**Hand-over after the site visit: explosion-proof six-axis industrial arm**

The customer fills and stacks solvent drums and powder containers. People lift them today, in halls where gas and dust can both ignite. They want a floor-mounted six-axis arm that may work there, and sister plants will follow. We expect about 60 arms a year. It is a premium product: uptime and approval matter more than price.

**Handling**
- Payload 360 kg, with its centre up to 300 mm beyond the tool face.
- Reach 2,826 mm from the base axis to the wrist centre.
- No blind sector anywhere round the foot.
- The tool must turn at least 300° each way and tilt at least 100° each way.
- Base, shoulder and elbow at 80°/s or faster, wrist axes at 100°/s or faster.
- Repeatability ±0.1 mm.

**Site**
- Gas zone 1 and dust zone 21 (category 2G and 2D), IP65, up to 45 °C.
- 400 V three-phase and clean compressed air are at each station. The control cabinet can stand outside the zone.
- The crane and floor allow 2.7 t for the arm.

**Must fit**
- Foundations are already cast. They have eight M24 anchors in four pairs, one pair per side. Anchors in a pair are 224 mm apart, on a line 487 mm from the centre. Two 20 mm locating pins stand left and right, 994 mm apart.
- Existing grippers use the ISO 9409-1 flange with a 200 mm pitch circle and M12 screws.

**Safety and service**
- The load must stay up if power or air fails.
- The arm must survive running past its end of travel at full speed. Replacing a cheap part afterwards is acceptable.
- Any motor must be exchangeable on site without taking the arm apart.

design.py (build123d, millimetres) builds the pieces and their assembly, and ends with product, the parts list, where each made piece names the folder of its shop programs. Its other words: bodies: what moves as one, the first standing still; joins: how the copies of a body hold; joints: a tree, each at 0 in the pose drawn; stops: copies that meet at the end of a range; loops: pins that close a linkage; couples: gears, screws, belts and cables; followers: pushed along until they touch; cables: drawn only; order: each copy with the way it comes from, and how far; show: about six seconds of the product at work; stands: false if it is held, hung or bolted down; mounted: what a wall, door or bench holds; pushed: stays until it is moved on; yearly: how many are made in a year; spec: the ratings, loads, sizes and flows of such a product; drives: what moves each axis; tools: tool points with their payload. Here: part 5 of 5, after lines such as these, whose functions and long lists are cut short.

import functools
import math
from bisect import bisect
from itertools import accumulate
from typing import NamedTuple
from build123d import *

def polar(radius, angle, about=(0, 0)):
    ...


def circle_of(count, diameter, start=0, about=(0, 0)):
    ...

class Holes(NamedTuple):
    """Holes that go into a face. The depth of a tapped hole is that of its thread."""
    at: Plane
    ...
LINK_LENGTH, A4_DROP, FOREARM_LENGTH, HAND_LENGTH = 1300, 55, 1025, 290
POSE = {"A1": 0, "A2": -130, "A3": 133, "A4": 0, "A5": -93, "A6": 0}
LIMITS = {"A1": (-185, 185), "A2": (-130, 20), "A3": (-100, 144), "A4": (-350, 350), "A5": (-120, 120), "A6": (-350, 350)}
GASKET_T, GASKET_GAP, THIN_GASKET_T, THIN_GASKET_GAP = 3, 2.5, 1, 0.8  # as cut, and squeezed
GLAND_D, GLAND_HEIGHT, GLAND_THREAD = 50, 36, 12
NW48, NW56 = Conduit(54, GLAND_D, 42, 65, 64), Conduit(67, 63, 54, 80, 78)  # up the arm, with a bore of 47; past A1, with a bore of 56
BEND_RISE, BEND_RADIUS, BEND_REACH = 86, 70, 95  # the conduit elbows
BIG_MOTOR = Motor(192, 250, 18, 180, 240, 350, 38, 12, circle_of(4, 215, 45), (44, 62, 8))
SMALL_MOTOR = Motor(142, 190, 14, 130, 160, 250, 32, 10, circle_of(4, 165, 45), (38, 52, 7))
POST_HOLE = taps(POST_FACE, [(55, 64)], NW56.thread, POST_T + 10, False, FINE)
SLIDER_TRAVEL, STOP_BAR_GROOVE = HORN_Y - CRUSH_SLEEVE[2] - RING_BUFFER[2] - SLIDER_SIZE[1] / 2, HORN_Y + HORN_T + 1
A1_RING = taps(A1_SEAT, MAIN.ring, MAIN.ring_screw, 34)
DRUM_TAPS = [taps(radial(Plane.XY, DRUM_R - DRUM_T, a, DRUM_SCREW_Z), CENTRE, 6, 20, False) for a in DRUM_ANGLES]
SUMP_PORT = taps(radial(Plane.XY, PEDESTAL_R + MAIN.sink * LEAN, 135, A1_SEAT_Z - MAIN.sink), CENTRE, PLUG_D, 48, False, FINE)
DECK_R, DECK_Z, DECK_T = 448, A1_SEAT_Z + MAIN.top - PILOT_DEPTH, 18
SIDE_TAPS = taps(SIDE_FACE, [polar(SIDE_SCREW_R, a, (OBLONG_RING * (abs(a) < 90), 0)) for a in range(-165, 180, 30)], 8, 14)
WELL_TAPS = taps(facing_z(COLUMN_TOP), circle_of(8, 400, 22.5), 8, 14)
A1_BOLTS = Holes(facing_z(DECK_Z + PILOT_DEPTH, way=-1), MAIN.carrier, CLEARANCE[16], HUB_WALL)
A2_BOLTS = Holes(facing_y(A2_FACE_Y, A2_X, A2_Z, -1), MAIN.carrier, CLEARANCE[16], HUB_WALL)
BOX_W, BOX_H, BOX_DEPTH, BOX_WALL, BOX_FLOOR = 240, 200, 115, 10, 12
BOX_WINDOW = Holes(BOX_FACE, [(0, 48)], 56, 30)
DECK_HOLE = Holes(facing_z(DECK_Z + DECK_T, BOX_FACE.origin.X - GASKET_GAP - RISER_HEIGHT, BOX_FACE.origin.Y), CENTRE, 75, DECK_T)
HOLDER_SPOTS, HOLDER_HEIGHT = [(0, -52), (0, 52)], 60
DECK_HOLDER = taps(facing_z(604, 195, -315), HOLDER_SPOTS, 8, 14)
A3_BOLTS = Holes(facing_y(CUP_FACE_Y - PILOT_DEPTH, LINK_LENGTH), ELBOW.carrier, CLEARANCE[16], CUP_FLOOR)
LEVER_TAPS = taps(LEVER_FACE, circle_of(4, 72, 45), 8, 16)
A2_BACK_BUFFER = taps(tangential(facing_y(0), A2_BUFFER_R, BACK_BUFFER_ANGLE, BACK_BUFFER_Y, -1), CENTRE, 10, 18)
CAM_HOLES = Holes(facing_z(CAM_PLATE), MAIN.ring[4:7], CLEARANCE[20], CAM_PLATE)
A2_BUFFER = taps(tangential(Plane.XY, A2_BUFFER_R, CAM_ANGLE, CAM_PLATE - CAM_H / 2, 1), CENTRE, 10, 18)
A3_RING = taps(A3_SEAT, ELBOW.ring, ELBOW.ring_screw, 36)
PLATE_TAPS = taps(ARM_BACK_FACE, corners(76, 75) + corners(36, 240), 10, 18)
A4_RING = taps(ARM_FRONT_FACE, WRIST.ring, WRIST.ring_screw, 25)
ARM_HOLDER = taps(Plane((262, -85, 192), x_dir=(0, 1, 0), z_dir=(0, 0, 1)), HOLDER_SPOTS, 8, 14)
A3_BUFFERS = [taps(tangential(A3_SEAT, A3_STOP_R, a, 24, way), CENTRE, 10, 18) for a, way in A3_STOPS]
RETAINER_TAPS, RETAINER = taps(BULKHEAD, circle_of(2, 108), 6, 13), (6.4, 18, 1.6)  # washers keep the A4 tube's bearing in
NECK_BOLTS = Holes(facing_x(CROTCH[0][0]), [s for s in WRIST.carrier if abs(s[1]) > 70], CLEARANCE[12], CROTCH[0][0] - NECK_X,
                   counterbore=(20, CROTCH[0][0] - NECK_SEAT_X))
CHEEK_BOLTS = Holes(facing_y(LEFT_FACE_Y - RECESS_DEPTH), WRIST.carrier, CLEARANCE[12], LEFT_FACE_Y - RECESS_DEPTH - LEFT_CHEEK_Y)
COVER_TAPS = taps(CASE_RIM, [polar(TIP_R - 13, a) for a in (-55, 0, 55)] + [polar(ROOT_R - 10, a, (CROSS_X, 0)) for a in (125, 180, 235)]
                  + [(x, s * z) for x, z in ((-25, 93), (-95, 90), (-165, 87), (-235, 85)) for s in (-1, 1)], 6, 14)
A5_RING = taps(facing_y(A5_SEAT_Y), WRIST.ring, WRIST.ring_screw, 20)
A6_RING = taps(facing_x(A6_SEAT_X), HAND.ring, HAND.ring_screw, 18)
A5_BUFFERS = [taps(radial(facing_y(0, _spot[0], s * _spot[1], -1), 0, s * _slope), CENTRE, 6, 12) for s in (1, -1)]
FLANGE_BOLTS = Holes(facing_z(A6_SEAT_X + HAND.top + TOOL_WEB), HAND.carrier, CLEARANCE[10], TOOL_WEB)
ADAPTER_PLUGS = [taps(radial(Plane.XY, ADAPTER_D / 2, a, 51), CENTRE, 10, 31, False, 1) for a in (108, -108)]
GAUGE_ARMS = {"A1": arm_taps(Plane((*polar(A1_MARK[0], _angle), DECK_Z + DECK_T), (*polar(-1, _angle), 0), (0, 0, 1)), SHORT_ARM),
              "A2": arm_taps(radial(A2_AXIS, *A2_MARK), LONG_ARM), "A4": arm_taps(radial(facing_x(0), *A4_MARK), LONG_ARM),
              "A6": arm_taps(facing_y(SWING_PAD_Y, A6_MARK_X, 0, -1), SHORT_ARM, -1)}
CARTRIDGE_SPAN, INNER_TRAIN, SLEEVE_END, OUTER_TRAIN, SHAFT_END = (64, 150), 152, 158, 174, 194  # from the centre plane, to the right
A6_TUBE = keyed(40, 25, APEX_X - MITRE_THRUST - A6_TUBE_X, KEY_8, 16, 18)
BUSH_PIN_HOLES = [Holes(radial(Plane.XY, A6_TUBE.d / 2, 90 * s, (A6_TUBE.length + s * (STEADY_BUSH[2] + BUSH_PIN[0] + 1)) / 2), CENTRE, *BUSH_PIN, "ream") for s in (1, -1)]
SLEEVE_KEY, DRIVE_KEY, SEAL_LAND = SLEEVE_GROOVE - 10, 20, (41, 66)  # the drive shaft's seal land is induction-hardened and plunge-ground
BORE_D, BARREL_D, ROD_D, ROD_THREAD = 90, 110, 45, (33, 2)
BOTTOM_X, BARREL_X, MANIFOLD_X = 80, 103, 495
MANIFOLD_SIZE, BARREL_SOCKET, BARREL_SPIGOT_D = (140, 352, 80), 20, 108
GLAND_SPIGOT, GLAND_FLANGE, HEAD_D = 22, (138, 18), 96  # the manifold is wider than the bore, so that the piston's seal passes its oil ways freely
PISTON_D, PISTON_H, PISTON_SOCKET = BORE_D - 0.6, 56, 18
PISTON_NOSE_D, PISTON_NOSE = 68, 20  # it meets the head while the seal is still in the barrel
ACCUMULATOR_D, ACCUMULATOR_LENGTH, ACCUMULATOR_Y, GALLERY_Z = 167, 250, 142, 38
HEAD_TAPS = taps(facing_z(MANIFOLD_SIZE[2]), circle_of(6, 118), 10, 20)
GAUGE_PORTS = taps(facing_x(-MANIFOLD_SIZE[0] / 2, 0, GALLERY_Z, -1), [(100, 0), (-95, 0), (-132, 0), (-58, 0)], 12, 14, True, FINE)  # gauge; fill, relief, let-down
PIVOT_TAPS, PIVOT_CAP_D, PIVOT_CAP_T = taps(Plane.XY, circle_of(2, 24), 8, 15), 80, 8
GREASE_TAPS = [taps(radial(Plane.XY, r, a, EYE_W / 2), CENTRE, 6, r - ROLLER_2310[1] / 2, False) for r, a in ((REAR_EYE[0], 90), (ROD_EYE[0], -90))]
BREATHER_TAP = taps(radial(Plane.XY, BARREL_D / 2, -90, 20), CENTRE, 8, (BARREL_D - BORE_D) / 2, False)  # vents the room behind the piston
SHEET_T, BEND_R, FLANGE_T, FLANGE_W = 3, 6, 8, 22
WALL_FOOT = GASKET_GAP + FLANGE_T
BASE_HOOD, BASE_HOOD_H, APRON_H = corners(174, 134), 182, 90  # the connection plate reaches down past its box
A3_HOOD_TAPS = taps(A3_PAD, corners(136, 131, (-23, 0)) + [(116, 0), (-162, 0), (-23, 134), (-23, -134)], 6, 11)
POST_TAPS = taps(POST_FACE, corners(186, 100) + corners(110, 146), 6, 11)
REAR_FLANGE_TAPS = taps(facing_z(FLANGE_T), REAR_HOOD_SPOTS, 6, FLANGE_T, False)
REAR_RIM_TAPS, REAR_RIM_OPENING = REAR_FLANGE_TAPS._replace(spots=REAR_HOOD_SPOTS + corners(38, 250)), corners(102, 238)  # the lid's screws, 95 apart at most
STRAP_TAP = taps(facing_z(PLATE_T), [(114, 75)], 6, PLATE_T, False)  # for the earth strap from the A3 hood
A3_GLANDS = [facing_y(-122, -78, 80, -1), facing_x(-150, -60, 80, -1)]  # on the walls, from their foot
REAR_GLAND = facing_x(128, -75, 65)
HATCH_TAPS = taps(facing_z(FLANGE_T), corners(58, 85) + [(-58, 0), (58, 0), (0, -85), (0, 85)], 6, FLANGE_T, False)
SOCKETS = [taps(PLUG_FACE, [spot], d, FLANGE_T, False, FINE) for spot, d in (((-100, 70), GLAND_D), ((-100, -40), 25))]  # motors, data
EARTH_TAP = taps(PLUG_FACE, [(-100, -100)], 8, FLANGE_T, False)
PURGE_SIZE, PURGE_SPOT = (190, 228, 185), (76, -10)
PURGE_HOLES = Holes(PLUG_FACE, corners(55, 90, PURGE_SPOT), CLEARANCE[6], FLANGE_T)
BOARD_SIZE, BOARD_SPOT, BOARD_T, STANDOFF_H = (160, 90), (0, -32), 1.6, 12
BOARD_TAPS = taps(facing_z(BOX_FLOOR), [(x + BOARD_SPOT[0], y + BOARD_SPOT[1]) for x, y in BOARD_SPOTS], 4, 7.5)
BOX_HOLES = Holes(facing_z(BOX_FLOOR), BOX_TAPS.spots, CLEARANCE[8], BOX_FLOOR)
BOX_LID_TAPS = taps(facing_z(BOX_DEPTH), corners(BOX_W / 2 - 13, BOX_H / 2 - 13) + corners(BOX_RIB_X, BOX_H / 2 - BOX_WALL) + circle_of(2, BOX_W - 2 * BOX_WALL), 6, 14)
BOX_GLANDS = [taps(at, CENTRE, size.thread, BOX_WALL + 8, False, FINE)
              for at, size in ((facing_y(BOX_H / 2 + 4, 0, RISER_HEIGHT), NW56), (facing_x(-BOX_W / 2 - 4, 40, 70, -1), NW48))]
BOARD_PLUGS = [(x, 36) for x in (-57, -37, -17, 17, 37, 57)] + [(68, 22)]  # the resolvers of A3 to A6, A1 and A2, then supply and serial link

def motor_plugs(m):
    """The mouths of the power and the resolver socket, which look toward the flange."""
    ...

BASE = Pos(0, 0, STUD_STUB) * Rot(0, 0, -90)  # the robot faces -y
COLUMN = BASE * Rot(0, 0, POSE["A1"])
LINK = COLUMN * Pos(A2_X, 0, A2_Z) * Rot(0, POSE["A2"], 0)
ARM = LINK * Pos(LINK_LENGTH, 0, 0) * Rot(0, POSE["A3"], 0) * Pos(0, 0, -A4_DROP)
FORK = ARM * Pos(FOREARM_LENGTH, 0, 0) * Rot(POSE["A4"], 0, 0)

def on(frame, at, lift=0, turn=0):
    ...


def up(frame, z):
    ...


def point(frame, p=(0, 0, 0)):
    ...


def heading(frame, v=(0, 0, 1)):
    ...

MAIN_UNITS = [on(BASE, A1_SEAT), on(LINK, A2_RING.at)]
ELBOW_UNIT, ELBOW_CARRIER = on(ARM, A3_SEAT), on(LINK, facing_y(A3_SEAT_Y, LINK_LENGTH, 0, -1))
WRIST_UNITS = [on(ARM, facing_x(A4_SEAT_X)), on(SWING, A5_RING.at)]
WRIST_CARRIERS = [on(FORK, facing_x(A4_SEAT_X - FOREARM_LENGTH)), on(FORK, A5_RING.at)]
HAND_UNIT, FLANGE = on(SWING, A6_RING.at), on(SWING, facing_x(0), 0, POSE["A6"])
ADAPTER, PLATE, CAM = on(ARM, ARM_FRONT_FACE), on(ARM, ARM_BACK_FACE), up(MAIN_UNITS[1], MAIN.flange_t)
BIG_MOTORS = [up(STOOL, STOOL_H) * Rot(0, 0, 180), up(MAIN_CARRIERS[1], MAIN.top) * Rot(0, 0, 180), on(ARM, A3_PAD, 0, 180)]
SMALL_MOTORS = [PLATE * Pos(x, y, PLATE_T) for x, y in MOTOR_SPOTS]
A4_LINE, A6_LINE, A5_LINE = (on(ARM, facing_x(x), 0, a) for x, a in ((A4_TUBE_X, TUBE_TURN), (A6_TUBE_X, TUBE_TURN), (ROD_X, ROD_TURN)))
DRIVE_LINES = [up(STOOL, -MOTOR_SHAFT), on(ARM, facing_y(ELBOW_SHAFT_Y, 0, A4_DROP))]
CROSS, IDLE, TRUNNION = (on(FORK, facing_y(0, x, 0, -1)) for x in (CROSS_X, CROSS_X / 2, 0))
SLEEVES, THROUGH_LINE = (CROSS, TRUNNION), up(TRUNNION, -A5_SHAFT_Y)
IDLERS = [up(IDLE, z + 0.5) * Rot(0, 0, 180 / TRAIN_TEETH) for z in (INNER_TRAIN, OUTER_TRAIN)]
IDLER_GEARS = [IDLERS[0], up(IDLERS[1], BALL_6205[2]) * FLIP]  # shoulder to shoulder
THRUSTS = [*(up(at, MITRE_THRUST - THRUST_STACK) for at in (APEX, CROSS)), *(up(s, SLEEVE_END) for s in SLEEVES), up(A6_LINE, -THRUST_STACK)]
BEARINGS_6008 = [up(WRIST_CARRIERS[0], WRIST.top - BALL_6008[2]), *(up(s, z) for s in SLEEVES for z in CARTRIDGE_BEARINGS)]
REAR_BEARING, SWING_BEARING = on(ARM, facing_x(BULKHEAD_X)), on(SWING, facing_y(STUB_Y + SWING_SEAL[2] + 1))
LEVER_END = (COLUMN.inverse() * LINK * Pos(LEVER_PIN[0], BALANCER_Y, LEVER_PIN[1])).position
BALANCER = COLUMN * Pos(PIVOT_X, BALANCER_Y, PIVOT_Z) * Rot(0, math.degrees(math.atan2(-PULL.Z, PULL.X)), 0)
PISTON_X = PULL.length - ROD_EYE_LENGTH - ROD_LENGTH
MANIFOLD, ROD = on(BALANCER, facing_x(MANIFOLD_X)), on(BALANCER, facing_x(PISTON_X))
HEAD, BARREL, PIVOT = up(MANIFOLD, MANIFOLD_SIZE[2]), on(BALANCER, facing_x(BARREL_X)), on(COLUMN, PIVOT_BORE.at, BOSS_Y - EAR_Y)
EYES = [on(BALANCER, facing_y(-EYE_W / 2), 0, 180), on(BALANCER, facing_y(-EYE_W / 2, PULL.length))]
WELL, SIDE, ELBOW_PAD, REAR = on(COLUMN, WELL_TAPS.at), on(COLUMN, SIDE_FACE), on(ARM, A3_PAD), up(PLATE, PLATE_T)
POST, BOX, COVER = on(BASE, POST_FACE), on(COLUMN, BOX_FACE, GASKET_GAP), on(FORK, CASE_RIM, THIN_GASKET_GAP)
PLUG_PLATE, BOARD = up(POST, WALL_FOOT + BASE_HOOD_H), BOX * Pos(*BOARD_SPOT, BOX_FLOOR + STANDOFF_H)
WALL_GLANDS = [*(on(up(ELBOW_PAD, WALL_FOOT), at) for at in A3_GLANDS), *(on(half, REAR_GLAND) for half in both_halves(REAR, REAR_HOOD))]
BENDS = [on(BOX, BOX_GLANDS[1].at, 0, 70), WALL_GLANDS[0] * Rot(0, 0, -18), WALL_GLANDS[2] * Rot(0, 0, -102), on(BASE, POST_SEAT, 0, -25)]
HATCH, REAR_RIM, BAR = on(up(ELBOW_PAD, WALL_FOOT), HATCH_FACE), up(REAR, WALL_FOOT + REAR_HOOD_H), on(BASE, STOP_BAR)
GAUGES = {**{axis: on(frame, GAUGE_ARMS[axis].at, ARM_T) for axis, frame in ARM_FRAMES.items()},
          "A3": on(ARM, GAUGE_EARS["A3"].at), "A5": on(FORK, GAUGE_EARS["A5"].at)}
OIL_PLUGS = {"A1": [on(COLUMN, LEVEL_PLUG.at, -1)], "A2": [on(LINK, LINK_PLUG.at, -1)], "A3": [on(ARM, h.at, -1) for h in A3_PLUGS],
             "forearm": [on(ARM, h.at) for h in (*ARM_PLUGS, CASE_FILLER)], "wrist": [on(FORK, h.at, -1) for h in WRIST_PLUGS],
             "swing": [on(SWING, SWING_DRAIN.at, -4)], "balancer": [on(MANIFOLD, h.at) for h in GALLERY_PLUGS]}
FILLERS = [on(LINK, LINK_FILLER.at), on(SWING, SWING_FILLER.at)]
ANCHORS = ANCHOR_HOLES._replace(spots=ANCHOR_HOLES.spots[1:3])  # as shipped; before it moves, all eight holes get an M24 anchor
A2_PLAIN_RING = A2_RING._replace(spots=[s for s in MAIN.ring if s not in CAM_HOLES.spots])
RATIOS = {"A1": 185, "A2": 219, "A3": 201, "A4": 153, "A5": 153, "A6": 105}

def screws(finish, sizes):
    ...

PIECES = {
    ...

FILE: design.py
    **screws("stainless steel", {"Drum": "M6x12", "A3 hood": "M6x20", "Rear hood": "M6x30", "Connection box": "M6x20", "Controller": "M6x20", "Lid": "M6x20",
                                 "Board": "M4x20", "Rear lid": "M6x20", "Hatch": "M6x16", "Earth": "M6x12"}),
}

# ---------------------------------------------------------------- order of assembly, and the body that each copy joins

BODIES = {"base": []}


def each(piece, last, first=1):
    """Copies first to last of a piece; last may be the hole pattern that they fill."""
    return [f"{piece}-{k}" for k in range(first, (len(last.spots) if isinstance(last, Holes) else last) + 1)]


def put(body, copies, frame=None, travel=100, way=(0, 0, 1), **more):
    """One step: the copies come from that way in the frame. A bought unit names a body for each of its parts."""
    copies = [copies] if isinstance(copies, str) else copies
    for b, copy in zip([body] * len(copies) if isinstance(body, str) else body, copies):
        BODIES.setdefault(b, []).append(copy)
    return {"put": copies, **({"from": heading(frame, way), "travel": travel} if frame else {}), **more}


def aside(name, steps, frame, travel, way=(0, 0, 1), **more):
    return [{"group": name, "steps": steps}, {"put": [f"@{name}"], "from": heading(frame, way), "travel": travel, **more}]


def put_reducer(name, k, bodies, frame, travel, sleeve=None):
    case, carrier, driver = bodies
    return put([case, carrier, driver, case, case, case], [f"{name} case-{k}", f"{name} carrier-{k}", sleeve or f"{name} input-{k}", f"{name} seal-{k}",
                                                           *each(f"{name} bearing", 2 * k, 2 * k - 1)], frame, travel)


def motor_parts(name, k):
    return [f"{name} {part}-{k}" for part in ("stator", "rotor", "brake", "resolver", "seal")]


def put_motor(name, k, body, rotor, frame, travel, fixed_by):
    return [put([body, rotor, body, body, body], motor_parts(name, k), frame, travel), put(body, fixed_by, frame, 400)]


def put_plugs(body, room):
    rooms = [(name, at) for name, places in OIL_PLUGS.items() for at in places]
    return [put(body, f"Oil plug-{k}", at, 30) for k, (name, at) in enumerate(rooms, 1) if name == room]


def put_gauge(body, axis):
    k = list(GAUGES).index(axis)
    arm = [f"{('Short', 'Long')[k // 2]} gauge arm-{k % 2 + 1}", each("Gauge screw", 2 * k + 2, 2 * k + 1)] if axis in GAUGE_ARMS else []
    return [put(body, copies, GAUGES[axis], 25) for copies in (*arm, f"Zero gauge-{axis[1]}")]


def put_bearing(name, k, inner, outer, frame, travel, way=(0, 0, 1)):
    return put([inner, outer], [f"{name} inner-{k}", f"{name} outer-{k}"], frame, travel, way)


def put_pinion(k, axis):
    rotor = f"{axis} rotor"
    return aside(f"{axis} pinion", [put(rotor, f"{axis} pinion-1"), put_bearing("Pinion bearing", k, rotor, "forearm", ADAPTER, 30)], PLATE, 200)


def put_key(body, copy, frame, along, side=1):
    """A key is brought along its shaft and dropped into its seat."""
    return put(body, copy, path=[[8 * v for v in heading(frame, (side, 0, 0))], [along * v for v in heading(frame)]])


def put_keys(body, k, frame, along=40):
    """The two keys under hub k of the A5 drive."""
    return [put_key(body, copy, frame, along, side) for copy, side in zip(each("Small key", 2 * k, 2 * k - 1), (1, -1))]


def put_thrust(body, k, side):
    """Washer, cage and washer, threaded on from that side."""
    stack = [f"Thrust washer-{2 * k - 1}", f"Thrust bearing-{k}", f"Thrust washer-{2 * k}"]
    return [put(body, copy, THRUSTS[k - 1], way=(0, 0, side)) for copy in stack[::side]]


def put_hood(body, name, gasket, walls, lid, frame, travel, *more):
    steps = [put(body, f"{name} flange-1"), *(put(body, c, frame) for c in (*walls, lid)), *more]
    return [put(body, gasket, frame, travel), *aside(name, steps, frame, travel)]


def put_gland(copy, k):
    at, hood = WALL_GLANDS[k - 1], ELBOW_PAD if k < 3 else REAR
    return [put("forearm", copy, at, 30), put("forearm", f"Gland nut-{k}", path=[[-35 * v for v in heading(at)], [-150 * v for v in heading(hood)]])]


def put_cartridge(k, sleeve, shaft, shaft_steps):
    at = SLEEVES[k - 1]
    return [*aside(f"cartridge {k}", [
        put("wrist", f"Cartridge-{k}"),
        put("wrist", f"Cartridge O-ring-{k}", at, 80, BACK),
        put_bearing("Mitre bearing", 2 * k, sleeve, "wrist", at, 40, BACK),
        put_bearing("Mitre bearing", 2 * k + 1, sleeve, "wrist", at, 40),
        put(sleeve, f"Mitre sleeve-{k}", at, 130, BACK),
        put(sleeve, f"Needle bearing-{2 * k + 1}", at, 40, BACK),
        put(sleeve, f"Needle bearing-{2 * k + 2}", at, 40),
        *aside(shaft, shaft_steps, at, 170, BACK)], at, 300),
        put("wrist", each("Cartridge screw", 6 * k, 6 * k - 5), at)]


def put_idler(k, body):
    at = IDLER_GEARS[k - 1]
    return aside(body, [put(body, f"Idler-{k}"), put_bearing("Idler bearing", k, "wrist", body, at, 30, BACK), put(body, f"Idler bore circlip-{k}", at, 30, BACK)], IDLE, 60)


BACK, ACROSS = (0, 0, -1), (1, 0, 0)
ORDER = [
    put("base", "Base-1"),
    *(put("base", each(n, ANCHORS), BASE) for n in ("Anchor stud", "Anchor washer", "Anchor nut")),
    put("base", "Oil valve-1", on(BASE, SUMP_PORT.at), 30),
    put("base", "Trough liner-1", BASE, 600),
    put("base", "Hose elbow-1", path=[[(GLAND_THREAD + 1) * v for v in heading(BENDS[3])], [330 * v for v in heading(BASE, (3, 10, 2))]]),
    put("base", each("Crush sleeve", 2), BASE),
    put(["stop slider", "base", "base"], ["Stop slider-1", *each("Ring buffer", 2)], BASE),
    put("base", "Stop bar-1", BAR, 540),
    *(put("base", f"Bar circlip-{k}", BAR, 30, way) for k, way in ((1, BACK), (2, (0, 0, 1)))),
    put_reducer("Main reducer", 1, ("base", "column", "A1 rotor"), BASE, 150),
    put("base", each("A1 ring screw", A1_RING), BASE),
    put("base", "Drum-1", BASE, 500),
    *(put("base", f"Drum screw-{k}", on(BASE, h.at), 30) for k, h in enumerate(DRUM_TAPS, 1)),
    put("column", "Column-1", COLUMN),
    put("column", each("A1 carrier screw", A1_BOLTS), COLUMN, 450),
    *aside("drive shaft", [put("A1 rotor", "Drive shaft-1"), put("A1 rotor", "Large key-1", DRIVE_LINES[0], 30, ACROSS)], DRIVE_LINES[0], 800),
    put("column", "Motor stool-1", COLUMN, 750),
    *put_motor("Main motor", 1, "column", "A1 rotor", COLUMN, 600, each("Stool screw", 4)),
    put("column", ["Grommet-1", "Blanking screw-1", "Conduit holder-1"], COLUMN, 30),
    *put_plugs("column", "A1"),
    *put_gauge("column", "A1"),
    put("column", each("Holder screw", 2), COLUMN),
    *aside("link arm", [
        put("link arm", "Link arm-1"),
        put_reducer("Main reducer", 2, ("link arm", "column", "A2 rotor"), CAM, 150),
        put("link arm", "Stop cam-1", CAM),
        put("link arm", each("A2 ring screw", A2_PLAIN_RING) + each("Cam screw", CAM_HOLES), CAM),
        *(put("link arm", c, on(CAM, A2_BUFFER.at)) for c in ("Buffer-1", "Buffer screw-1")),
        *(put("link arm", c, on(LINK, A2_BACK_BUFFER.at)) for c in ("Buffer-4", "Buffer screw-4")),
        *put_plugs("link arm", "A2"),
        put("link arm", "Filler plug-1", FILLERS[0], 30)], CAM, 300, BACK),
    put("column", each("A2 carrier screw", A2_BOLTS), CAM, 350),
    *put_gauge("column", "A2"),
    *put_motor("Shoulder motor", 1, "column", "A2 rotor", CAM, 400, each("Main motor screw", 4)),
    *aside("forearm", [
        put("forearm", "Forearm-1"),
        put("forearm", "Drive shaft seal-1", ELBOW_UNIT, 200),
        put("A3 rotor", "Drive shaft-2", DRIVE_LINES[1], 280),  # it passes the seal's lip without its key
        put_key("A3 rotor", "Large key-2", DRIVE_LINES[1], -150),
        put_reducer("Elbow reducer", 1, ("forearm", "link arm", "A3 rotor"), ELBOW_UNIT, 160),
        put("forearm", each("A3 ring screw", A3_RING), ELBOW_UNIT),
        *(put("forearm", f"{n}-{k}", on(ARM, h.at)) for k, h in enumerate(A3_BUFFERS, 2) for n in ("Buffer", "Buffer screw")),
        *put_plugs("forearm", "A3")], ELBOW_PAD, 150),
    put("link arm", each("A3 carrier screw", A3_BOLTS), ELBOW_UNIT, 320),

    put("forearm", "A4 tube seal-2", PLATE, 200),
    *aside("A4 tube", [put("A4 tube", "A4 tube-1"), put("A4 tube", ["Tube needle bearing-1", "Tube circlip-2"], PLATE), put("A4 tube", "A6 tube seal-1", ADAPTER),
                       put_bearing("Tube bearing", 1, "A4 tube", "forearm", PLATE, 80)], PLATE, 1000),
    *(put("forearm", each(n, RETAINER_TAPS), PLATE, 200) for n in ("Retainer", "Retainer screw")),
    *(put("forearm", c, ADAPTER, 120) for c in ("Wrist adapter-1", "A4 tube seal-1")),
    put_key("A4 tube", "Key-2", A4_LINE, 60),
    *aside("A4 reducer", [put_reducer("Wrist reducer", 1, ("forearm", "wrist", "A4 tube"), None, 0, "A4 reducer input-1"),
                          put_bearing("Mitre bearing", 1, "A6 tube", "wrist", ADAPTER, 50)], ADAPTER, 100),  # pressed with the carrier on a three-legged anvil
    put("forearm", each("A4 ring screw", A4_RING), ADAPTER, 200),
    put_key("A4 tube", "Key-1", A4_LINE, -200),
    put("A4 tube", "A4 wheel-1", PLATE, 200),
    put("A4 tube", "Tube circlip-1", PLATE, 200),
    *put_pinion(1, "A4"),

    *aside("A6 tube", [put("A6 tube", "A6 tube-1"), put("A6 tube", "Bush pin-1", on(A6_LINE, BUSH_PIN_HOLES[0].at), 20),
                       *aside("steady bush", [put("A6 tube", "Steady bush-1"), put("A6 tube", "Bush O-ring-1", PLATE, 20), put("A6 tube", "Bush O-ring-2", ADAPTER, 20)], PLATE, 550),
                       put("A6 tube", "Bush pin-2", on(A6_LINE, BUSH_PIN_HOLES[1].at), 20), put("A6 tube", "Needle bearing-1", PLATE),
                       *(put("A6 tube", c, ADAPTER) for c in ("A5 rod seal-1", "Needle bearing-7", "Needle bearing-2")),
                       put("A6 tube", "Key-4", A6_LINE, 30, ACROSS), put("A6 tube", "Big mitre gear-1", ADAPTER)], ADAPTER, 1000),
    put("A6 tube", "Circlip-2", PLATE, 150),
    put_key("A6 tube", "Key-3", A6_LINE, -150),
    put("A6 wheel", "A6 wheel-1", PLATE, 150),
    put("A6 tube", "Circlip-1", PLATE, 150),
    *aside("A5 rod", [put("A5 rotor", "A5 rod-1"), *put_thrust("A5 rotor", 1, -1), *put_keys("A5 rotor", 2, A5_LINE), put("A5 rotor", "Small mitre gear-1", ADAPTER)],
           ADAPTER, 1100),
    *put_thrust("A5 rotor", 5, -1),
    put("A5 rotor", "Rod circlip-1", PLATE),
    *put_keys("A5 rotor", 1, A5_LINE, -100),
    *put_pinion(2, "A6"),
    put("forearm", each("Dowel", 2), PLATE),
    put("forearm", "Motor plate-1", PLATE),
    put("forearm", each("Plate screw", PLATE_TAPS), PLATE),
    *put_motor("Wrist motor", 1, "forearm", "A4 rotor", PLATE, 100, each("Wrist motor screw", 4)),
    *aside("A5 motor", [put(["forearm", "A5 rotor", "forearm", "forearm", "forearm"], motor_parts("Wrist motor", 2)), put("A5 rotor", "Coupling-1", ADAPTER)], PLATE, 120),
    put("forearm", each("Wrist motor screw", 8, 5), PLATE, 400),
    *put_motor("Wrist motor", 3, "forearm", "A6 rotor", PLATE, 100, each("Wrist motor screw", 12, 9)),
    *put_hood("forearm", "Rear hood", "Rear gasket-1", each("Rear hood wall", 2), "Rear hood rim-1", REAR, 300, *put_gland("Conduit elbow-3", 3),
              *put_gland("Exhaust valve-1", 4)),
    put("forearm", [*each("Rear hood screw", REAR_FLANGE_TAPS), "Earth screw-1"], ADAPTER, 40),
    *(put("forearm", c, REAR) for c in ("Rear lid gasket-1", "Rear hood lid-1", each("Rear lid screw", REAR_RIM_TAPS))),  # once the motors are plugged in
    *put_motor("Main motor", 2, "forearm", "A3 rotor", ELBOW_PAD, 120, each("Main motor screw", 8, 5)),
    *put_hood("forearm", "A3 hood", "A3 gasket-1", ["A3 hood front-1", "A3 hood back-1"], "A3 hood lid-1", ELBOW_PAD, 400,
              put("forearm", "Hatch frame-1", path=[[-20 * v for v in heading(HATCH)], [-360 * v for v in heading(ELBOW_PAD)]]),
              *put_gland("Conduit elbow-2", 1), *put_gland("Gland-1", 2)),
    put("forearm", each("A3 hood screw", A3_HOOD_TAPS), ELBOW_PAD, 400),
    *(put("forearm", c, HATCH, 60) for c in ("Hatch gasket-1", "Hatch-1", each("Hatch screw", HATCH_TAPS))),  # once the motor is plugged in

    put("wrist", "Wrist body-1", ADAPTER, 150),
    put("wrist", each("A4 carrier screw", NECK_BOLTS), ADAPTER, 250),
    *(put("wrist", f"Wrist bumper-{k}", on(FORK, h.at), 30) for k, h in enumerate(A5_BUFFERS, 1)),
    *aside("swing housing", [
        put("swing", "Swing housing-1"),
        put_bearing("Swing bearing", 1, "wrist", "swing", TRUNNION, 60),
        put("swing", "Swing seal-1", TRUNNION, 40),
        *aside("A6 reducer", [put_reducer("Flange reducer", 1, ("swing", "flange", "A6 input"), None, 0),
                              put("A6 input", "Big mitre gear-2", FLANGE, way=BACK),  # pressed on with the input shaft's far end on a post
                              put("flange", "Sealing cap-1", FLANGE, 30)], FLANGE, 220),
        put("swing", each("A6 ring screw", A6_RING), FLANGE),
        put("flange", "Tool flange-1", FLANGE),
        put("flange", each("A6 carrier screw", FLANGE_BOLTS), FLANGE),
        put_reducer("Wrist reducer", 2, ("swing", "wrist", "A5 shaft"), WRIST_UNITS[1], 100, "A5 reducer input-1"),
        put("swing", each("A5 ring screw", A5_RING), WRIST_UNITS[1])], ADAPTER, 320),
    *put_cartridge(1, "cross sleeve", "cross shaft", [
        put("cross shaft", "Cross shaft-1"), *put_thrust("cross shaft", 2, -1), *put_keys("cross shaft", 3, CROSS, -40), put("cross shaft", "Small mitre gear-2", CROSS, way=BACK)]),
    # the A5 shaft is pressed in with the reducer's input on a post, which stands in the left cheek's open bore and the hollow carrier
    *put_cartridge(2, "swing sleeve", "A5 shaft", [put("A5 shaft", "A5 shaft-1"), *put_keys("A5 shaft", 5, TRUNNION)]),
    put("wrist", "Centring cap-1", WRIST_UNITS[1]),
    put("wrist", each("A5 carrier screw", CHEEK_BOLTS), WRIST_UNITS[1]),
    put("wrist", "Idler pin-1", IDLE),
    put_key("cross sleeve", "Key-5", CROSS, 60),
    put_key("swing sleeve", "Key-6", TRUNNION, 60),
    put(["cross sleeve", "swing gear"], each("Sleeve gear", 2), IDLE),
    put(["cross sleeve", "swing sleeve"], each("Circlip", 4, 3), IDLE),
    *put_idler(1, "A6 idler"),
    put("wrist", "Idler spacer-1", IDLE),
    *put_thrust("cross shaft", 3, 1),
    *put_thrust("A5 shaft", 4, 1),
    *put_keys("cross shaft", 4, CROSS),
    *put_keys("A5 shaft", 6, TRUNNION),
    put(["cross shaft", "A5 shaft"], each("Shaft gear", 2), IDLE),  # shrunk on warm, so that no force goes through the mitres or the reducer
    put(["cross shaft", "A5 shaft"], each("Rod circlip", 3, 2), IDLE),
    *put_idler(2, "A5 idler"),
    put("wrist", ["Idler circlip-1", *each("Dowel", 4, 3)], COVER),
    put("wrist", "Cover gasket-1", COVER),
    put("wrist", "Side cover-1", COVER),
    put("wrist", each("Cover screw", COVER_TAPS), COVER),
    *(step for body in ("forearm", "wrist", "swing") for step in put_plugs(body, body)),
    *(put("forearm", f"Small oil plug-{k}", on(ADAPTER, h.at), 30) for k, h in enumerate(ADAPTER_PLUGS, 1)),
    put("swing", "Filler plug-2", FILLERS[1], 30),
    put("forearm", "Inspection cap-1", ELBOW_PAD, 60),
    *(step for body, axis in (("forearm", "A3"), ("wrist", "A4"), ("wrist", "A5"), ("swing", "A6")) for step in put_gauge(body, axis)),
    put("forearm", "Conduit holder-2", ARM),
    put("forearm", each("Holder screw", 4, 3), ARM),

    *(put("column", c, BOX, 200) for c in ("Box seat gasket-1", "Resolver box-1")),
    put("column", each("Box screw", BOX_HOLES) + each("Board spacer", BOARD_TAPS), BOX, 150),
    put("column", "Resolver board-1", BOX, 150),
    put("column", each("Board screw", BOARD_TAPS), BOX, 150),
    *(put("column", c, on(BOX, h.at), 20) for c, h in zip(("Hose gland-1", "Conduit elbow-1"), BOX_GLANDS)),
    put("column", "Resolver box gasket-1", BOX),
    put("column", "Resolver box lid-1", BOX),
    put("column", each("Lid screw", BOX_LID_TAPS), BOX),
    *put_hood("column", "A1 hood", "A1 gasket-1", each("A1 hood wall", 2), "A1 hood lid-1", WELL, 300),
    put("column", each("A1 hood screw", WELL_TAPS), WELL, 400),
    *put_hood("column", "A2 hood", "A2 gasket-1", ["A2 hood shell-1"], "A2 hood lid-1", SIDE, 200, put("column", "Test nipple-1", SIDE)),
    put("column", each("A2 hood screw", SIDE_TAPS), SIDE, 40),
    *(put("column", c, PIVOT, 200) for c in ("Pivot pin-1", "Eye washer-1")),
    *aside("counterbalance", [
        put("balancer", "Barrel-1"),
        put("balancer", "Manifold-1", MANIFOLD),
        *(put("balancer", c, MANIFOLD, way=BACK) for c in ("Cylinder bottom-1", "Rear eye-1", each("Accumulator", 2))),
        *put_plugs("balancer", "balancer"),
        put("balancer", ["Pressure gauge-1", "Filling valve-1", "Relief valve-1", "Let-down valve-1"], on(MANIFOLD, GAUGE_PORTS.at)),
        put_bearing("Eye bearing", 1, "column", "balancer", EYES[0], 70, BACK),
        put("balancer", "Eye circlip-1", EYES[0], 30, BACK),
        *aside("piston", [put("balancer rod", "Piston rod-1"), *(put("balancer rod", c, ROD, way=BACK) for c in ("Rod O-ring-1", "Piston-1", "Piston seal-1")),
                          put("balancer rod", each("Guide band", 2), in_place="wound")], ROD, 420),
        *aside("cylinder head", [put("balancer", "Cylinder head-1"), put("balancer", ["O-ring-1", "Rod seal-1"], HEAD, way=BACK),
                                 *(put("balancer", c, HEAD) for c in ("Rod seal-2", "Wiper-1"))], HEAD, 260),
        put("balancer", each("Head screw", HEAD_TAPS), HEAD),
        put("balancer rod", "Rod eye-1", ROD),
        put("balancer", "Breather-1", on(BARREL, BREATHER_TAP.at), 30),
        *(put(body, f"Grease nipple-{k + 1}", on(EYES[k], GREASE_TAPS[k].at), 30) for k, body in enumerate(("balancer", "balancer rod"))),
        put_bearing("Eye bearing", 2, "link arm", "balancer rod", EYES[1], 60),
        put("link arm", "Eye washer-3", EYES[1]),
        put("link arm", "Eye washer-4", EYES[1], way=BACK)], CAM, 300, BACK, turn={"at": point(BALANCER), "axis": heading(CAM), "angle": 13}),
    put("column", "Eye washer-2", PIVOT),
    put(["column", "link arm"], ["Pivot cap-1", "Lever pin-1"], PIVOT, 200),
    put("column", each("Pivot cap screw", PIVOT_TAPS), PIVOT),
    put("link arm", each("Pin screw", LEVER_TAPS), CAM, way=BACK),
    *put_hood("base", "Connection box", "Connection gasket-1", each("Connection box wall", 2), "Connection plate-1", POST, 150,
              put("base", ["Motor socket-1", "Data socket-1", "Earth stud-1", "Controller gasket-1"], POST), put("base", "Purge controller-1", POST),
              put("base", each("Controller screw", PURGE_HOLES), POST, 250, BACK)),
    put("base", each("Connection box screw", POST_TAPS), POST, 400),
]


def welds(*copies):
    """Seams that run all round: TIG on the hoods, MAG on the cylinder."""
    return [[a, b, "weld"] for a, b in zip(copies, copies[1:])]


def box_welds(flange, walls, lid):
    return welds(flange, walls[0], lid) + welds(flange, walls[1], lid) + welds(*walls)


PRESSED = {
    # the O-rings and the piston's seal are only stretched into their grooves
    "Piston rod-1": ["Rod O-ring-1"], "Piston-1": ["Piston seal-1"], "Cylinder head-1": ["O-ring-1", "Wiper-1", *each("Rod seal", 2)],
    "Wrist motor rotor-2": ["Coupling-1"], "A4 pinion-1": ["Pinion bearing inner-1"], "A6 pinion-1": ["Pinion bearing inner-2"],
    "Stop bar-1": each("Ring buffer", 2), "Column-1": ["Pivot pin-1", "Grommet-1"], "Rear eye-1": ["Eye bearing outer-1"], "Rod eye-1": ["Eye bearing outer-2"],
    "Forearm-1": ["Drive shaft seal-1", "A4 tube seal-2", "Tube bearing outer-1", "Inspection cap-1", *each("Dowel", 2), *each("Pinion bearing outer", 2)],
    "Wrist adapter-1": ["A4 tube seal-1"], "A4 tube-1": ["Tube bearing inner-1", "Tube needle bearing-1", "A6 tube seal-1"],
    "A6 tube-1": ["Big mitre gear-1", "Mitre bearing inner-1", "A5 rod seal-1", *each("Needle bearing", 2), "Needle bearing-7", *each("Bush pin", 2)],
    "Steady bush-1": each("Bush O-ring", 2),
    "A5 rod-1": ["Coupling-1", "Small mitre gear-1"], "Wrist reducer carrier-1": ["Mitre bearing outer-1"],
    "Wrist body-1": ["Centring cap-1", "Idler pin-1", *each("Dowel", 4, 3)], "Idler pin-1": each("Idler bearing inner", 2),
    "Idler-1": ["Idler bearing outer-1"], "Idler-2": ["Idler bearing outer-2"],
    "Cartridge-1": ["Cartridge O-ring-1", *each("Mitre bearing outer", 3, 2)], "Cartridge-2": ["Cartridge O-ring-2", *each("Mitre bearing outer", 5, 4)],
    "Mitre sleeve-1": each("Mitre bearing inner", 3, 2) + each("Needle bearing", 4, 3), "Mitre sleeve-2": each("Mitre bearing inner", 5, 4) + each("Needle bearing", 6, 5),
    "Cross shaft-1": ["Small mitre gear-2", "Shaft gear-1"], "A5 shaft-1": ["A5 reducer input-1", "Shaft gear-2"],
    "Swing housing-1": ["Swing bearing outer-1", "Swing seal-1"], "Flange reducer input-1": ["Big mitre gear-2"], "Flange reducer carrier-1": ["Sealing cap-1"],
}

# ---------------------------------------------------------------- motion

X, Y, Z = (1, 0, 0), (0, 1, 0), (0, 0, 1)
WRIST_AXES = ("A4", "A5", "A6")


def hinge(name, parent, frame, axis=Z, at=(0, 0, 0), moves=None):
    limits = {"range": [v - POSE[name] for v in LIMITS[name]]} if name in LIMITS else {}
    limits |= {"after": {a: 0 for a in POSE if a != name}} if name in WRIST_AXES else {}  # the controller holds the others
    return {"name": name, "type": "hinge", "on": parent, "moves": moves or name, "at": point(frame, at), "axis": heading(frame, axis), **limits}


def reduces(axis, joint, sleeve, carrier, sense=1):
    return {"follows": joint, "drive": axis, "ratio": sense * RATIOS[axis], "between": [sleeve, carrier], "unit": True}


def meshes(joint, driver, *between, ratio=-1):
    return {"follows": joint, "drive": driver, "ratio": ratio, "between": list(between)}


def drive(axis, motor, k, rated, peak, speed, **more):
    return {"joint": axis, "by": [f"{motor} stator-{k}", f"{motor} rotor-{k}"], "rated": rated, "peak": peak, "speed": speed, "brake": True, **more}


def move(seconds, *angles):
    return {"move": {axis: a - POSE[axis] for axis, a in zip(POSE, angles)}, "seconds": seconds}


# ---------------------------------------------------------------- cables

MAIN_AXES = ("A1", "A2", "A3")
# diameter and colour of each lead and purge tube
LEADS = {**{axis: (16 if axis in MAIN_AXES else 13.5, "orange") for axis in POSE}, **{f"{axis} resolver": (6, "green") for axis in POSE},
         **{f"{room} air": (8, "blue") for room in ("box", *MAIN_AXES, "rear")}, "data": (6, "green"), "earth": (4, "yellow"), "flow switch": (4, "blue")}
# Where they lie side by side: past A1 within a circle of 49, of the fittings' 54; up the arm within one of 38.5, of the fittings' 42.
BASE_LAY = {"A1": (-15, 3), "A2": (10.5, 12.5), "A3": (8, -14.5), "A4": (-7.5, -16), "A5": (17.5, -1.5), "A6": (-4.5, 17), "A1 air": (-18, -10), "A2 air": (6, 0.5),
            "A3 air": (-1.5, -5.5), "rear air": (-2, 5.5), "data": (-15.5, 15), "flow switch": (-8.5, -6), "earth": (0, -22)}
ARM_LAY = {"A3": (6.5, 9), "A4": (-4, -11.5), "A5": (10, -6), "A6": (-12.5, -0.5), "A3 resolver": (-4.5, 15.5), "A4 resolver": (-4.5, 6.5), "A5 resolver": (5.5, -15),
           "A6 resolver": (16, 2.5), "A3 air": (-10.5, 11), "rear air": (-1, -1), "flow switch": (-13.5, -10)}


def through(body, frame, p, way):
    return [body, point(frame, p), heading(frame, way)]


def routed(body, frame, radius, *bends):
    """Straight runs between corners, rounded to the radius."""
    spots = [Vector(p) for p in bends]
    ways = [(b - a).normalized() for a, b in zip(spots, spots[1:])]
    stops = [(spots[0], ways[0])]
    for corner, a, b in zip(spots[1:], ways, ways[1:]):
        run = radius * math.tan(math.radians(a.get_angle(b)) / 2)
        stops += [(corner - a * run, a), (corner + b * run, b)]
    return [through(body, frame, p, way) for p, way in stops + [(spots[-1], ways[-1])]]


def cable(d, stops, finish="black rubber"):
    return {"d": d, "finish": finish, "through": stops}


def lead(name, body, frame, *bends, elbow=None, radius=0):
    """A lead or tube across one room. With an elbow, it comes round that from the conduit's end to the first of its bends."""
    d, colour = LEADS[name]
    stops = routed(body, frame, radius or 3.4 * d, *bends)
    if elbow:
        u, v, _ = seen_from(elbow, frame, bends[0])[0]
        stops = routed(body, elbow, BEND_RADIUS - u, (BEND_RADIUS + 10, v, BEND_RISE - u), (u, v, BEND_RISE - u), (u, v, 0))[:-1] + stops
    return cable(d, stops, f"{colour} plastic")


def seen_from(frame, other, *spots):
    return [(frame.inverse() * other * Pos(*p)).position for p in spots]


def into_motor(frame, motor, sizes, plug, run=60):
    """The last straight to a motor's power (0) or resolver (1) socket."""
    x, y, z = motor_plugs(sizes)[plug]
    return seen_from(frame, motor, (x, y, z - run), (x, y, z))


def off_board(k, rise):
    x, y = BOARD_PLUGS[k]
    return seen_from(BOX, BOARD, (x, y, BOARD_T + 1), (x, y, rise))


def inward(frame, fitting, spot, *depths):
    """Points on the line through one spot of a fitting's bore."""
    return seen_from(frame, fitting, *((*spot, -depth) for depth in depths))


def round_drum(body, frame, angle, z, slope):
    """A point of the A1 loop; a slope of 0 runs counter-clockwise, 90 up and 180 clockwise."""
    along, rise = polar(1, slope)
    return through(body, frame, (*polar(LOOP_R, angle), z), (*polar(along, angle + 90), rise))


def bend_mouth(body, k, sense):
    return [through(body, BENDS[k], (x, 0, BEND_RISE), (sense, 0, 0)) for x in (BEND_RADIUS + 2, BEND_REACH + 5)][::sense]


LOOP_R, LOOP_BEND, LOOP_LOW, LOOP_TURN = 354, 205, 64, -20  # the loop turns back at that angle, and rolls half as far as A1 turns
LOOP_HIGH = LOOP_LOW + 2 * LOOP_BEND
PLATE_BACK, WINDOW = WALL_FOOT + BASE_HOOD_H + FLANGE_T - GLAND_THREAD, BOX_WINDOW.spots[0][1]
RISER, BOX_IN = DECK_HOLE.at.origin, on(BOX, BOX_GLANDS[0].at)
AIR_PORTS = dict(zip((name for name in LEADS if "air" in name), circle_of(5, 22, 0, PURGE_SPOT))) | {"flow switch": PURGE_SPOT}
PORT_Z = PLATE_BACK + GLAND_THREAD + GASKET_GAP
TO_A1, TO_A2 = [(-170, -70, 742)], [(-190, -70, 742), (-140, 150, 760), (150, 160, 800), (340, 70, 960)]


def base_lead(name):
    """From the A1 hose across the connection box to its socket, the earth stud or the purge controller."""
    start, corner = inward(POST, BENDS[3], BASE_LAY[name], 0, (130 if name in POSE else 170 if name in AIR_PORTS else 80) + BASE_LAY[name][0])
    pin = Vector(SOCKETS[0].spots[0]) + start - POST_HOLE.spots[0]
    end = {"data": SOCKETS[1].spots[0], "earth": EARTH_TAP.spots[0], **AIR_PORTS}.get(name, (pin.X, pin.Y))
    return lead(name, "base", POST, start, corner, (*end, corner.Z), (*end, PORT_Z if name in AIR_PORTS else PLATE_BACK), elbow=BENDS[3])


def into_box(name, y):
    """From the A1 hose up into the resolver box."""
    return inward(BOX, BOX_IN, BASE_LAY[name], -18, BOX_GLANDS[0].at.origin.Y - y)


def box_lead(name):
    """From the arm's conduit across the resolver box, to the board or on into the A1 hose."""
    start, corner = inward(BOX, BENDS[0], ARM_LAY[name], 0, 28)
    if name in BASE_LAY:
        return lead(name, "column", BOX, start, corner, *into_box(name, corner.Y)[::-1], elbow=BENDS[0])
    plug, _ = off_board(int(name[1]) - 3, 30)
    return lead(name, "column", BOX, start, (plug.X - 25, start.Y, start.Z), (plug.X, plug.Y, start.Z), plug, elbow=BENDS[0])


def column_lead(name, start, side, way, k, plug, run):
    """From the resolver box through its window to the A1 or A2 motor."""
    shift = Vector(0, side, 16 * plug)
    return lead(name, "column", COLUMN, *seen_from(COLUMN, BOX, *start), *(shift + p for p in way), *into_motor(COLUMN, BIG_MOTORS[k], BIG_MOTOR, plug, run))


def elbow_lead(name, depth, *bends):
    return lead(name, "forearm", ELBOW_PAD, *inward(ELBOW_PAD, BENDS[1], ARM_LAY[name], 0, depth), *bends, elbow=BENDS[1])


def passing_lead(name):
    """Round the corner of the A3 hood, on its way to the rear hood."""
    (start,), (inlet, outlet) = inward(ELBOW_PAD, BENDS[1], ARM_LAY[name], 0), (at.origin for at in A3_GLANDS)
    y = outlet.Y + start.X - inlet.X
    return lead(name, "forearm", ELBOW_PAD, start, (start.X, y, start.Z), (outlet.X - 18, y, start.Z), elbow=BENDS[1], radius=44)


def rear_lead(name, depth, *bends):
    return lead(name, "forearm", REAR, *inward(REAR, BENDS[2], ARM_LAY[name], 0, depth), *bends, elbow=BENDS[2])


CABLES = [
    # connection box; one purge tube opens in its far corner
    *(base_lead(name) for name in BASE_LAY),
    lead("box air", "base", POST, (*AIR_PORTS["box air"], PORT_Z), (*AIR_PORTS["box air"], 160), (100, -115, 160), (-150, -120, 160)),
    # the hose that carries leads and air past A1 in a rolling loop
    cable(NW56.d, [*bend_mouth("base", 3, 1), round_drum("base", BASE, 130, 112, 203), *(round_drum("base", BASE, a, LOOP_LOW, 180) for a in (95, 65, 38)),
                   *(round_drum("base", BASE, LOOP_TURN + a, LOOP_LOW + z, slope) for a, z, slope in ((33, 0, 180), (9.7, 60, 135), (0, LOOP_BEND, 90))),
                   *(round_drum("column", COLUMN, LOOP_TURN + a, LOOP_HIGH - z, slope) for a, z, slope in ((9.7, 60, 45), (33, 0, 0))),
                   *(round_drum("column", COLUMN, a, z, slope) for a, z, slope in ((50, 457, -8), (86, 418, -11), (122, 379, -8), (158, 362, 0), (181.8, 422, 45))),
                   *routed("column", COLUMN, 0, (RISER.X, RISER.Y, DECK_Z - 3), *inward(COLUMN, BOX_IN, (0, 0), -17))]),
    # resolver box and column; a purge tube opens at the far end of the A1 and of the A2 hood
    *(box_lead(name) for name in ARM_LAY),
    lead("data", "column", BOX, *into_box("data", 68), *off_board(6, 58)[::-1]),
    lead("earth", "column", BOX, *into_box("earth", 72), (*BOX_HOLES.spots[1], 60), (*BOX_HOLES.spots[1], BOX_FLOOR + 8)),
    *(c for k, axis, side, way, run in ((0, "A1", -8, TO_A1, 60), (1, "A2", 8, TO_A2, 150)) for c in (
        column_lead(axis, into_box(axis, WINDOW), side, way, k, 0, run),
        column_lead(f"{axis} resolver", [*off_board(4 + k, 62), (side, WINDOW - 16, 86)], side, way, k, 1, run))),
    *(lead(name, "column", COLUMN, *seen_from(COLUMN, BOX, *into_box(name, WINDOW + 12)), *way) for name, way in (
        ("A1 air", [(-135, -84, 730), (-125, -100, 1120)]),
        ("A2 air", [(-190, -62, 730), (-140, 165, 735), (150, 175, 775), *seen_from(COLUMN, SIDE, (170, 0, -90), (190, 0, 150))]))),
    # the conduit: a loop under A2, up the hollow link arm, out along A3 and over the forearm
    cable(NW48.d, [*bend_mouth("column", 0, 1), through("column", COLUMN, (-20, -312, 664), X),
                   *(through("column", on(COLUMN, DECK_HOLDER.at), (x, 0, HOLDER_HEIGHT), X) for x in (-30, 30)),
                   through("column", COLUMN, (365, -335, 672), (1, -0.2, 0.12)), through("link arm", LINK, (-55, -375, 0), X),
                   through("link arm", LINK, (700, -400, 0), X), through("link arm", LINK, (LINK_LENGTH - 160, -400, 0), X),
                   through("link arm", LINK, (LINK_LENGTH, -560, 0), (0, -1, 0)), through("forearm", ARM, (131, -724, 154), (262, 0, 197)),
                   *(through("forearm", on(ARM, ARM_HOLDER.at), (x, 0, HOLDER_HEIGHT), X) for x in (-475, 35)),
                   through("forearm", ARM, (150, 105, 260), (*polar(-1, -19), 0.04)), *bend_mouth("forearm", 1, -1)]),
    # A3 hood; its purge tube opens under the lid, beyond the motor's plugs and brake
    elbow_lead("A3", 34, (-122, -50, 150), *into_motor(ELBOW_PAD, BIG_MOTORS[2], BIG_MOTOR, 0, 40)),
    elbow_lead("A3 resolver", 30, (-120, -70, 150), *into_motor(ELBOW_PAD, BIG_MOTORS[2], BIG_MOTOR, 1, 40)),
    elbow_lead("A3 air", 37, (-86, -98, 150), (-86, -102, 345), (88, -102, 345), (88, 100, 345)),
    *(passing_lead(name) for name in ARM_LAY if "A3" not in name),
    cable(NW48.d, [*routed("forearm", WALL_GLANDS[1], 0, (0, 0, 17), (0, 0, GLAND_HEIGHT)), *bend_mouth("forearm", 2, -1)]),
    # rear hood: the three wrist motors, the exhaust's flow switch, and a purge tube that blows along the motors' plugs
    *(rear_lead(name, depth, *into_motor(REAR, motor, SMALL_MOTOR, plug, 45))
      for axis, motor in zip(WRIST_AXES, SMALL_MOTORS) for plug, (name, depth) in enumerate(((axis, 47), (f"{axis} resolver", 35)))),
    rear_lead("flow switch", 30, *((x, s * REAR_GLAND.origin.Y, 65) for x, s in ((70, 1), (-90, 1), (-90, -1), (GLAND_THREAD - REAR_GLAND.origin.X, -1)))),
    rear_lead("rear air", 38, (108, -235, 120), (108, -235, 225), (108, -195, 225)),
    # earth strap, from a screw of the A3 hood to the motor plate
    lead("earth", "forearm", ARM, *seen_from(ARM, ELBOW_PAD, (*A3_HOOD_TAPS.spots[2], WALL_FOOT + 7)), (-250, 125, -70),
         *seen_from(ARM, PLATE, (*STRAP_TAP.spots[0], -6)), radius=200),
]

product = {
    "name": "Explosion-proof six-axis industrial robot, 360 kg at 2826 mm",
    "yearly": 60,
    "pieces": PIECES,
    "bodies": BODIES,
    "joins": [
        *([inner, host, "press"] for host, copies in PRESSED.items() for inner in copies),
        *welds("Rear eye-1", "Cylinder bottom-1", "Barrel-1", "Manifold-1"),
        *box_welds("A1 hood flange-1", each("A1 hood wall", 2), "A1 hood lid-1"),
        *welds("A2 hood flange-1", "A2 hood shell-1", "A2 hood lid-1"),
        *box_welds("A3 hood flange-1", ["A3 hood front-1", "A3 hood back-1"], "A3 hood lid-1"),
        *box_welds("Rear hood flange-1", each("Rear hood wall", 2), "Rear hood rim-1"),
        *welds("Hatch frame-1", "A3 hood back-1"),
        *box_welds("Connection box flange-1", each("Connection box wall", 2), "Connection plate-1"),
        ["Trough liner-1", "Base-1", "rests"],
    ],
    "joints": [
        hinge("A1", "base", MAIN_UNITS[0], moves="column"),
        hinge("A2", "column", MAIN_UNITS[1], moves="link arm"),
        hinge("A3", "link arm", ELBOW_UNIT, BACK, moves="forearm"),
        hinge("A4", "forearm", WRIST_UNITS[0], moves="wrist"),
        hinge("A5", "wrist", WRIST_UNITS[1], moves="swing"),
        hinge("A6", "swing", HAND_UNIT, moves="flange"),
        hinge("A1 rotor", "column", BIG_MOTORS[0]),
        hinge("A2 rotor", "column", BIG_MOTORS[1]),
        hinge("A3 rotor", "forearm", BIG_MOTORS[2]),
        hinge("A4 tube", "forearm", REAR_BEARING),
        hinge("A4 rotor", "forearm", SMALL_MOTORS[0], BACK),
        hinge("A5 shaft", "wrist", WRIST_CARRIERS[1]),
        hinge("A5 idler", "wrist", IDLERS[1], BACK),
        hinge("cross shaft", "wrist", up(CROSS, SLEEVE_END), BACK),
        hinge("A5 rotor", "wrist", WRIST_CARRIERS[0]),  # lies on the A4 line, but runs in its motor and in the A6 tube
        hinge("A6 input", "swing", HAND_UNIT),
        hinge("swing sleeve", "swing", SWING_BEARING),
        hinge("swing gear", "wrist", up(TRUNNION, SLEEVE_KEY), BACK),
        hinge("A6 idler", "wrist", IDLERS[0], BACK),
        hinge("cross sleeve", "wrist", BEARINGS_6008[2], BACK),
        hinge("A6 tube", "wrist", BEARINGS_6008[0]),
        hinge("A6 wheel", "forearm", up(A6_LINE, A6_TUBE.keys_at[0])),
        hinge("A6 rotor", "forearm", SMALL_MOTORS[2], BACK),
        hinge("balancer", "column", BALANCER, Y),
        {"name": "balancer stroke", "type": "slide", "on": "balancer", "moves": "balancer rod", "at": point(HEAD), "axis": heading(HEAD),
         "range": [x - PISTON_SOCKET - PISTON_X for x in (BARREL_X + 10 + PISTON_H, MANIFOLD_X + MANIFOLD_SIZE[2] - GLAND_SPIGOT - PISTON_NOSE)]},
        {"name": "A1 stop", "type": "slide", "on": "base", "moves": "stop slider", "at": point(BAR), "axis": heading(BAR), "range": [-SLIDER_TRAVEL, SLIDER_TRAVEL]},
    ],
    "stops": [{"joint": "A1 stop", "at": way * SLIDER_TRAVEL, "between": ["Stop slider-1", f"Ring buffer-{k}"]} for k, way in ((1, -1), (2, 1))],
    "followers": [{"joint": "A1 stop", "between": ["Stop slider-1", "Column-1"], "pushed": True}],
    "loops": [
        {"between": ["balancer rod", "link arm"], "at": point(COLUMN, LEVER_END), "axis": heading(LINK, Y)},
        {"between": ["swing sleeve", "swing gear"], "at": point(TRUNNION, (A6_TUBE.d / 2, 0, SLEEVE_KEY)), "axis": heading(TRUNNION)},
        {"between": ["A6 tube", "A6 wheel"], "at": point(A6_LINE, (A6_TUBE.d / 2, 0, A6_TUBE.keys_at[0])), "axis": heading(A6_LINE)},
    ],

    "couples": [
        reduces("A1", "A1 rotor", "Main reducer input-1", "Main reducer carrier-1"),
        reduces("A2", "A2 rotor", "Main reducer input-2", "Main reducer case-2", -1),
        reduces("A3", "A3 rotor", "Elbow reducer input-1", "Elbow reducer carrier-1", -1),
        reduces("A4", "A4 tube", "A4 reducer input-1", "Wrist reducer carrier-1"),
        meshes("A4 rotor", "A4 tube", "A4 pinion-1", "A4 wheel-1"),
        reduces("A5", "A5 shaft", "A5 reducer input-1", "Wrist reducer case-2", -1),
        meshes("A5 idler", "A5 shaft", "Idler-2", "Shaft gear-2"),
        meshes("cross shaft", "A5 idler", "Shaft gear-1", "Idler-2"),
        meshes("A5 rotor", "cross shaft", "Small mitre gear-1", "Small mitre gear-2"),
        reduces("A6", "A6 input", "Flange reducer input-1", "Flange reducer carrier-1"),
        meshes("swing sleeve", "A6 input", "Mitre sleeve-2", "Big mitre gear-2", ratio=1),
        meshes("A6 idler", "swing gear", "Idler-1", "Sleeve gear-2"),
        meshes("cross sleeve", "A6 idler", "Sleeve gear-1", "Idler-1"),
        meshes("A6 tube", "cross sleeve", "Big mitre gear-1", "Mitre sleeve-1"),
        meshes("A6 rotor", "A6 wheel", "A6 pinion-1", "A6 wheel-1"),
    ],
    # The lesser of motor x ratio x 0.8 and the reducer's rating. The counterbalance is charged to 105 bar with the link arm upright, with 5 l of gas and
    # 0.6 l of spare oil; it rises to 175 bar in a fast stroke, takes up to 14 kN m off A2, and by estimate keeps that drive just within its rating at 20 C,
    # with the load or without; at 45 C it may be exceeded by up to 0.8 kN m, which is to be tested.
    # At 55 C it reaches 196 bar; the relief valve opens at 230.
    "drives": [
        drive("A1", "Main motor", 1, 7100, 22000, 80),  # geared for 100; the controller caps it for the sake of the crush sleeve
        drive("A2", "Shoulder motor", 1, 8400, 22500, 90), drive("A3", "Main motor", 2, 7000, 17500, 90),
        drive("A4", "Wrist motor", 1, 2400, 6100, 120), drive("A5", "Wrist motor", 2, 2400, 6100, 110, **{"with": "A4"}),
        drive("A6", "Wrist motor", 3, 1225, 3060, 160, **{"with": "A5"}),
    ],
    "tools": [{"on": "Tool flange-1", "at": point(FLANGE, (0, 0, HAND_LENGTH)), "payload_kg": 360}],
    # The cabinet stands outside the zone. Its six amplifiers (560 V link; 32 A, for a second 100 A, on A1 to A3; 32 A peak on A4 to A6) and two brake
    # outputs (24 V, 6 A) come in at the motor socket; each motor's lead (4 x 6 or 4 x 2.5 mm2 and a brake pair) runs through the conduits to its power
    # plug. 24 V, 1 A and the serial link come in at the data socket and go to the resolver board, which excites and reads the six resolvers and
    # thermistors by their own leads. The purge controller (24 V, 0.2 A) has a supply of its own, through its Ex e gland, and reads the exhaust's flow and
    # pressure switches by two Ex i circuits in one lead. Until it has purged, and whenever the pressure falls at either end of the air's way, its release
    # contacts keep the cabinet's isolating relays open, so that every pole of both sockets is dead: motors, brakes, the board's 24 V and the serial link.
    # The board senses that, counts on for 2 s on its own capacitors (the brakes need 0.9 s), and stores the turns of all six motors once they stand; a
    # diode keeps that charge off the socket, and a resistor bleeds it away in 3 minutes. The stop button drops the drive contactors and the brakes. Five
    # tubes blow air into the far ends of the connection box and the four hoods; it runs on between the leads in the conduits, and leaves by the exhaust
    # valve. Earth runs from the stud to the resolver box and to each motor, and so to its link; the hoods are earthed by their screws and one strap.
    "cables": CABLES,
    "order": ORDER,
    "show": [move(1.5, -60, -55, 85, 0, 60, 0), move(0.8, -60, -85, 85, 0, 90, 60), move(2.5, 70, -80, 70, 90, 45, 180),
             move(1, 70, -50, 80, 0, 60, 350), move(1.5, *POSE.values())],
    "stands": False,
    "mounted": ["Base-1", *each("Anchor stud", ANCHORS)],
    "spec": {"grams": 2450000, "volts": 400, "ip": 65,
             "flows": [{"of": "oil", "bar": 175, "in": point(MANIFOLD, (0, ACCUMULATOR_Y, GALLERY_Z - 14)),
                        "out": point(MANIFOLD, (0, (BORE_D + ROD_D) / 4, GALLERY_Z))}]},
}
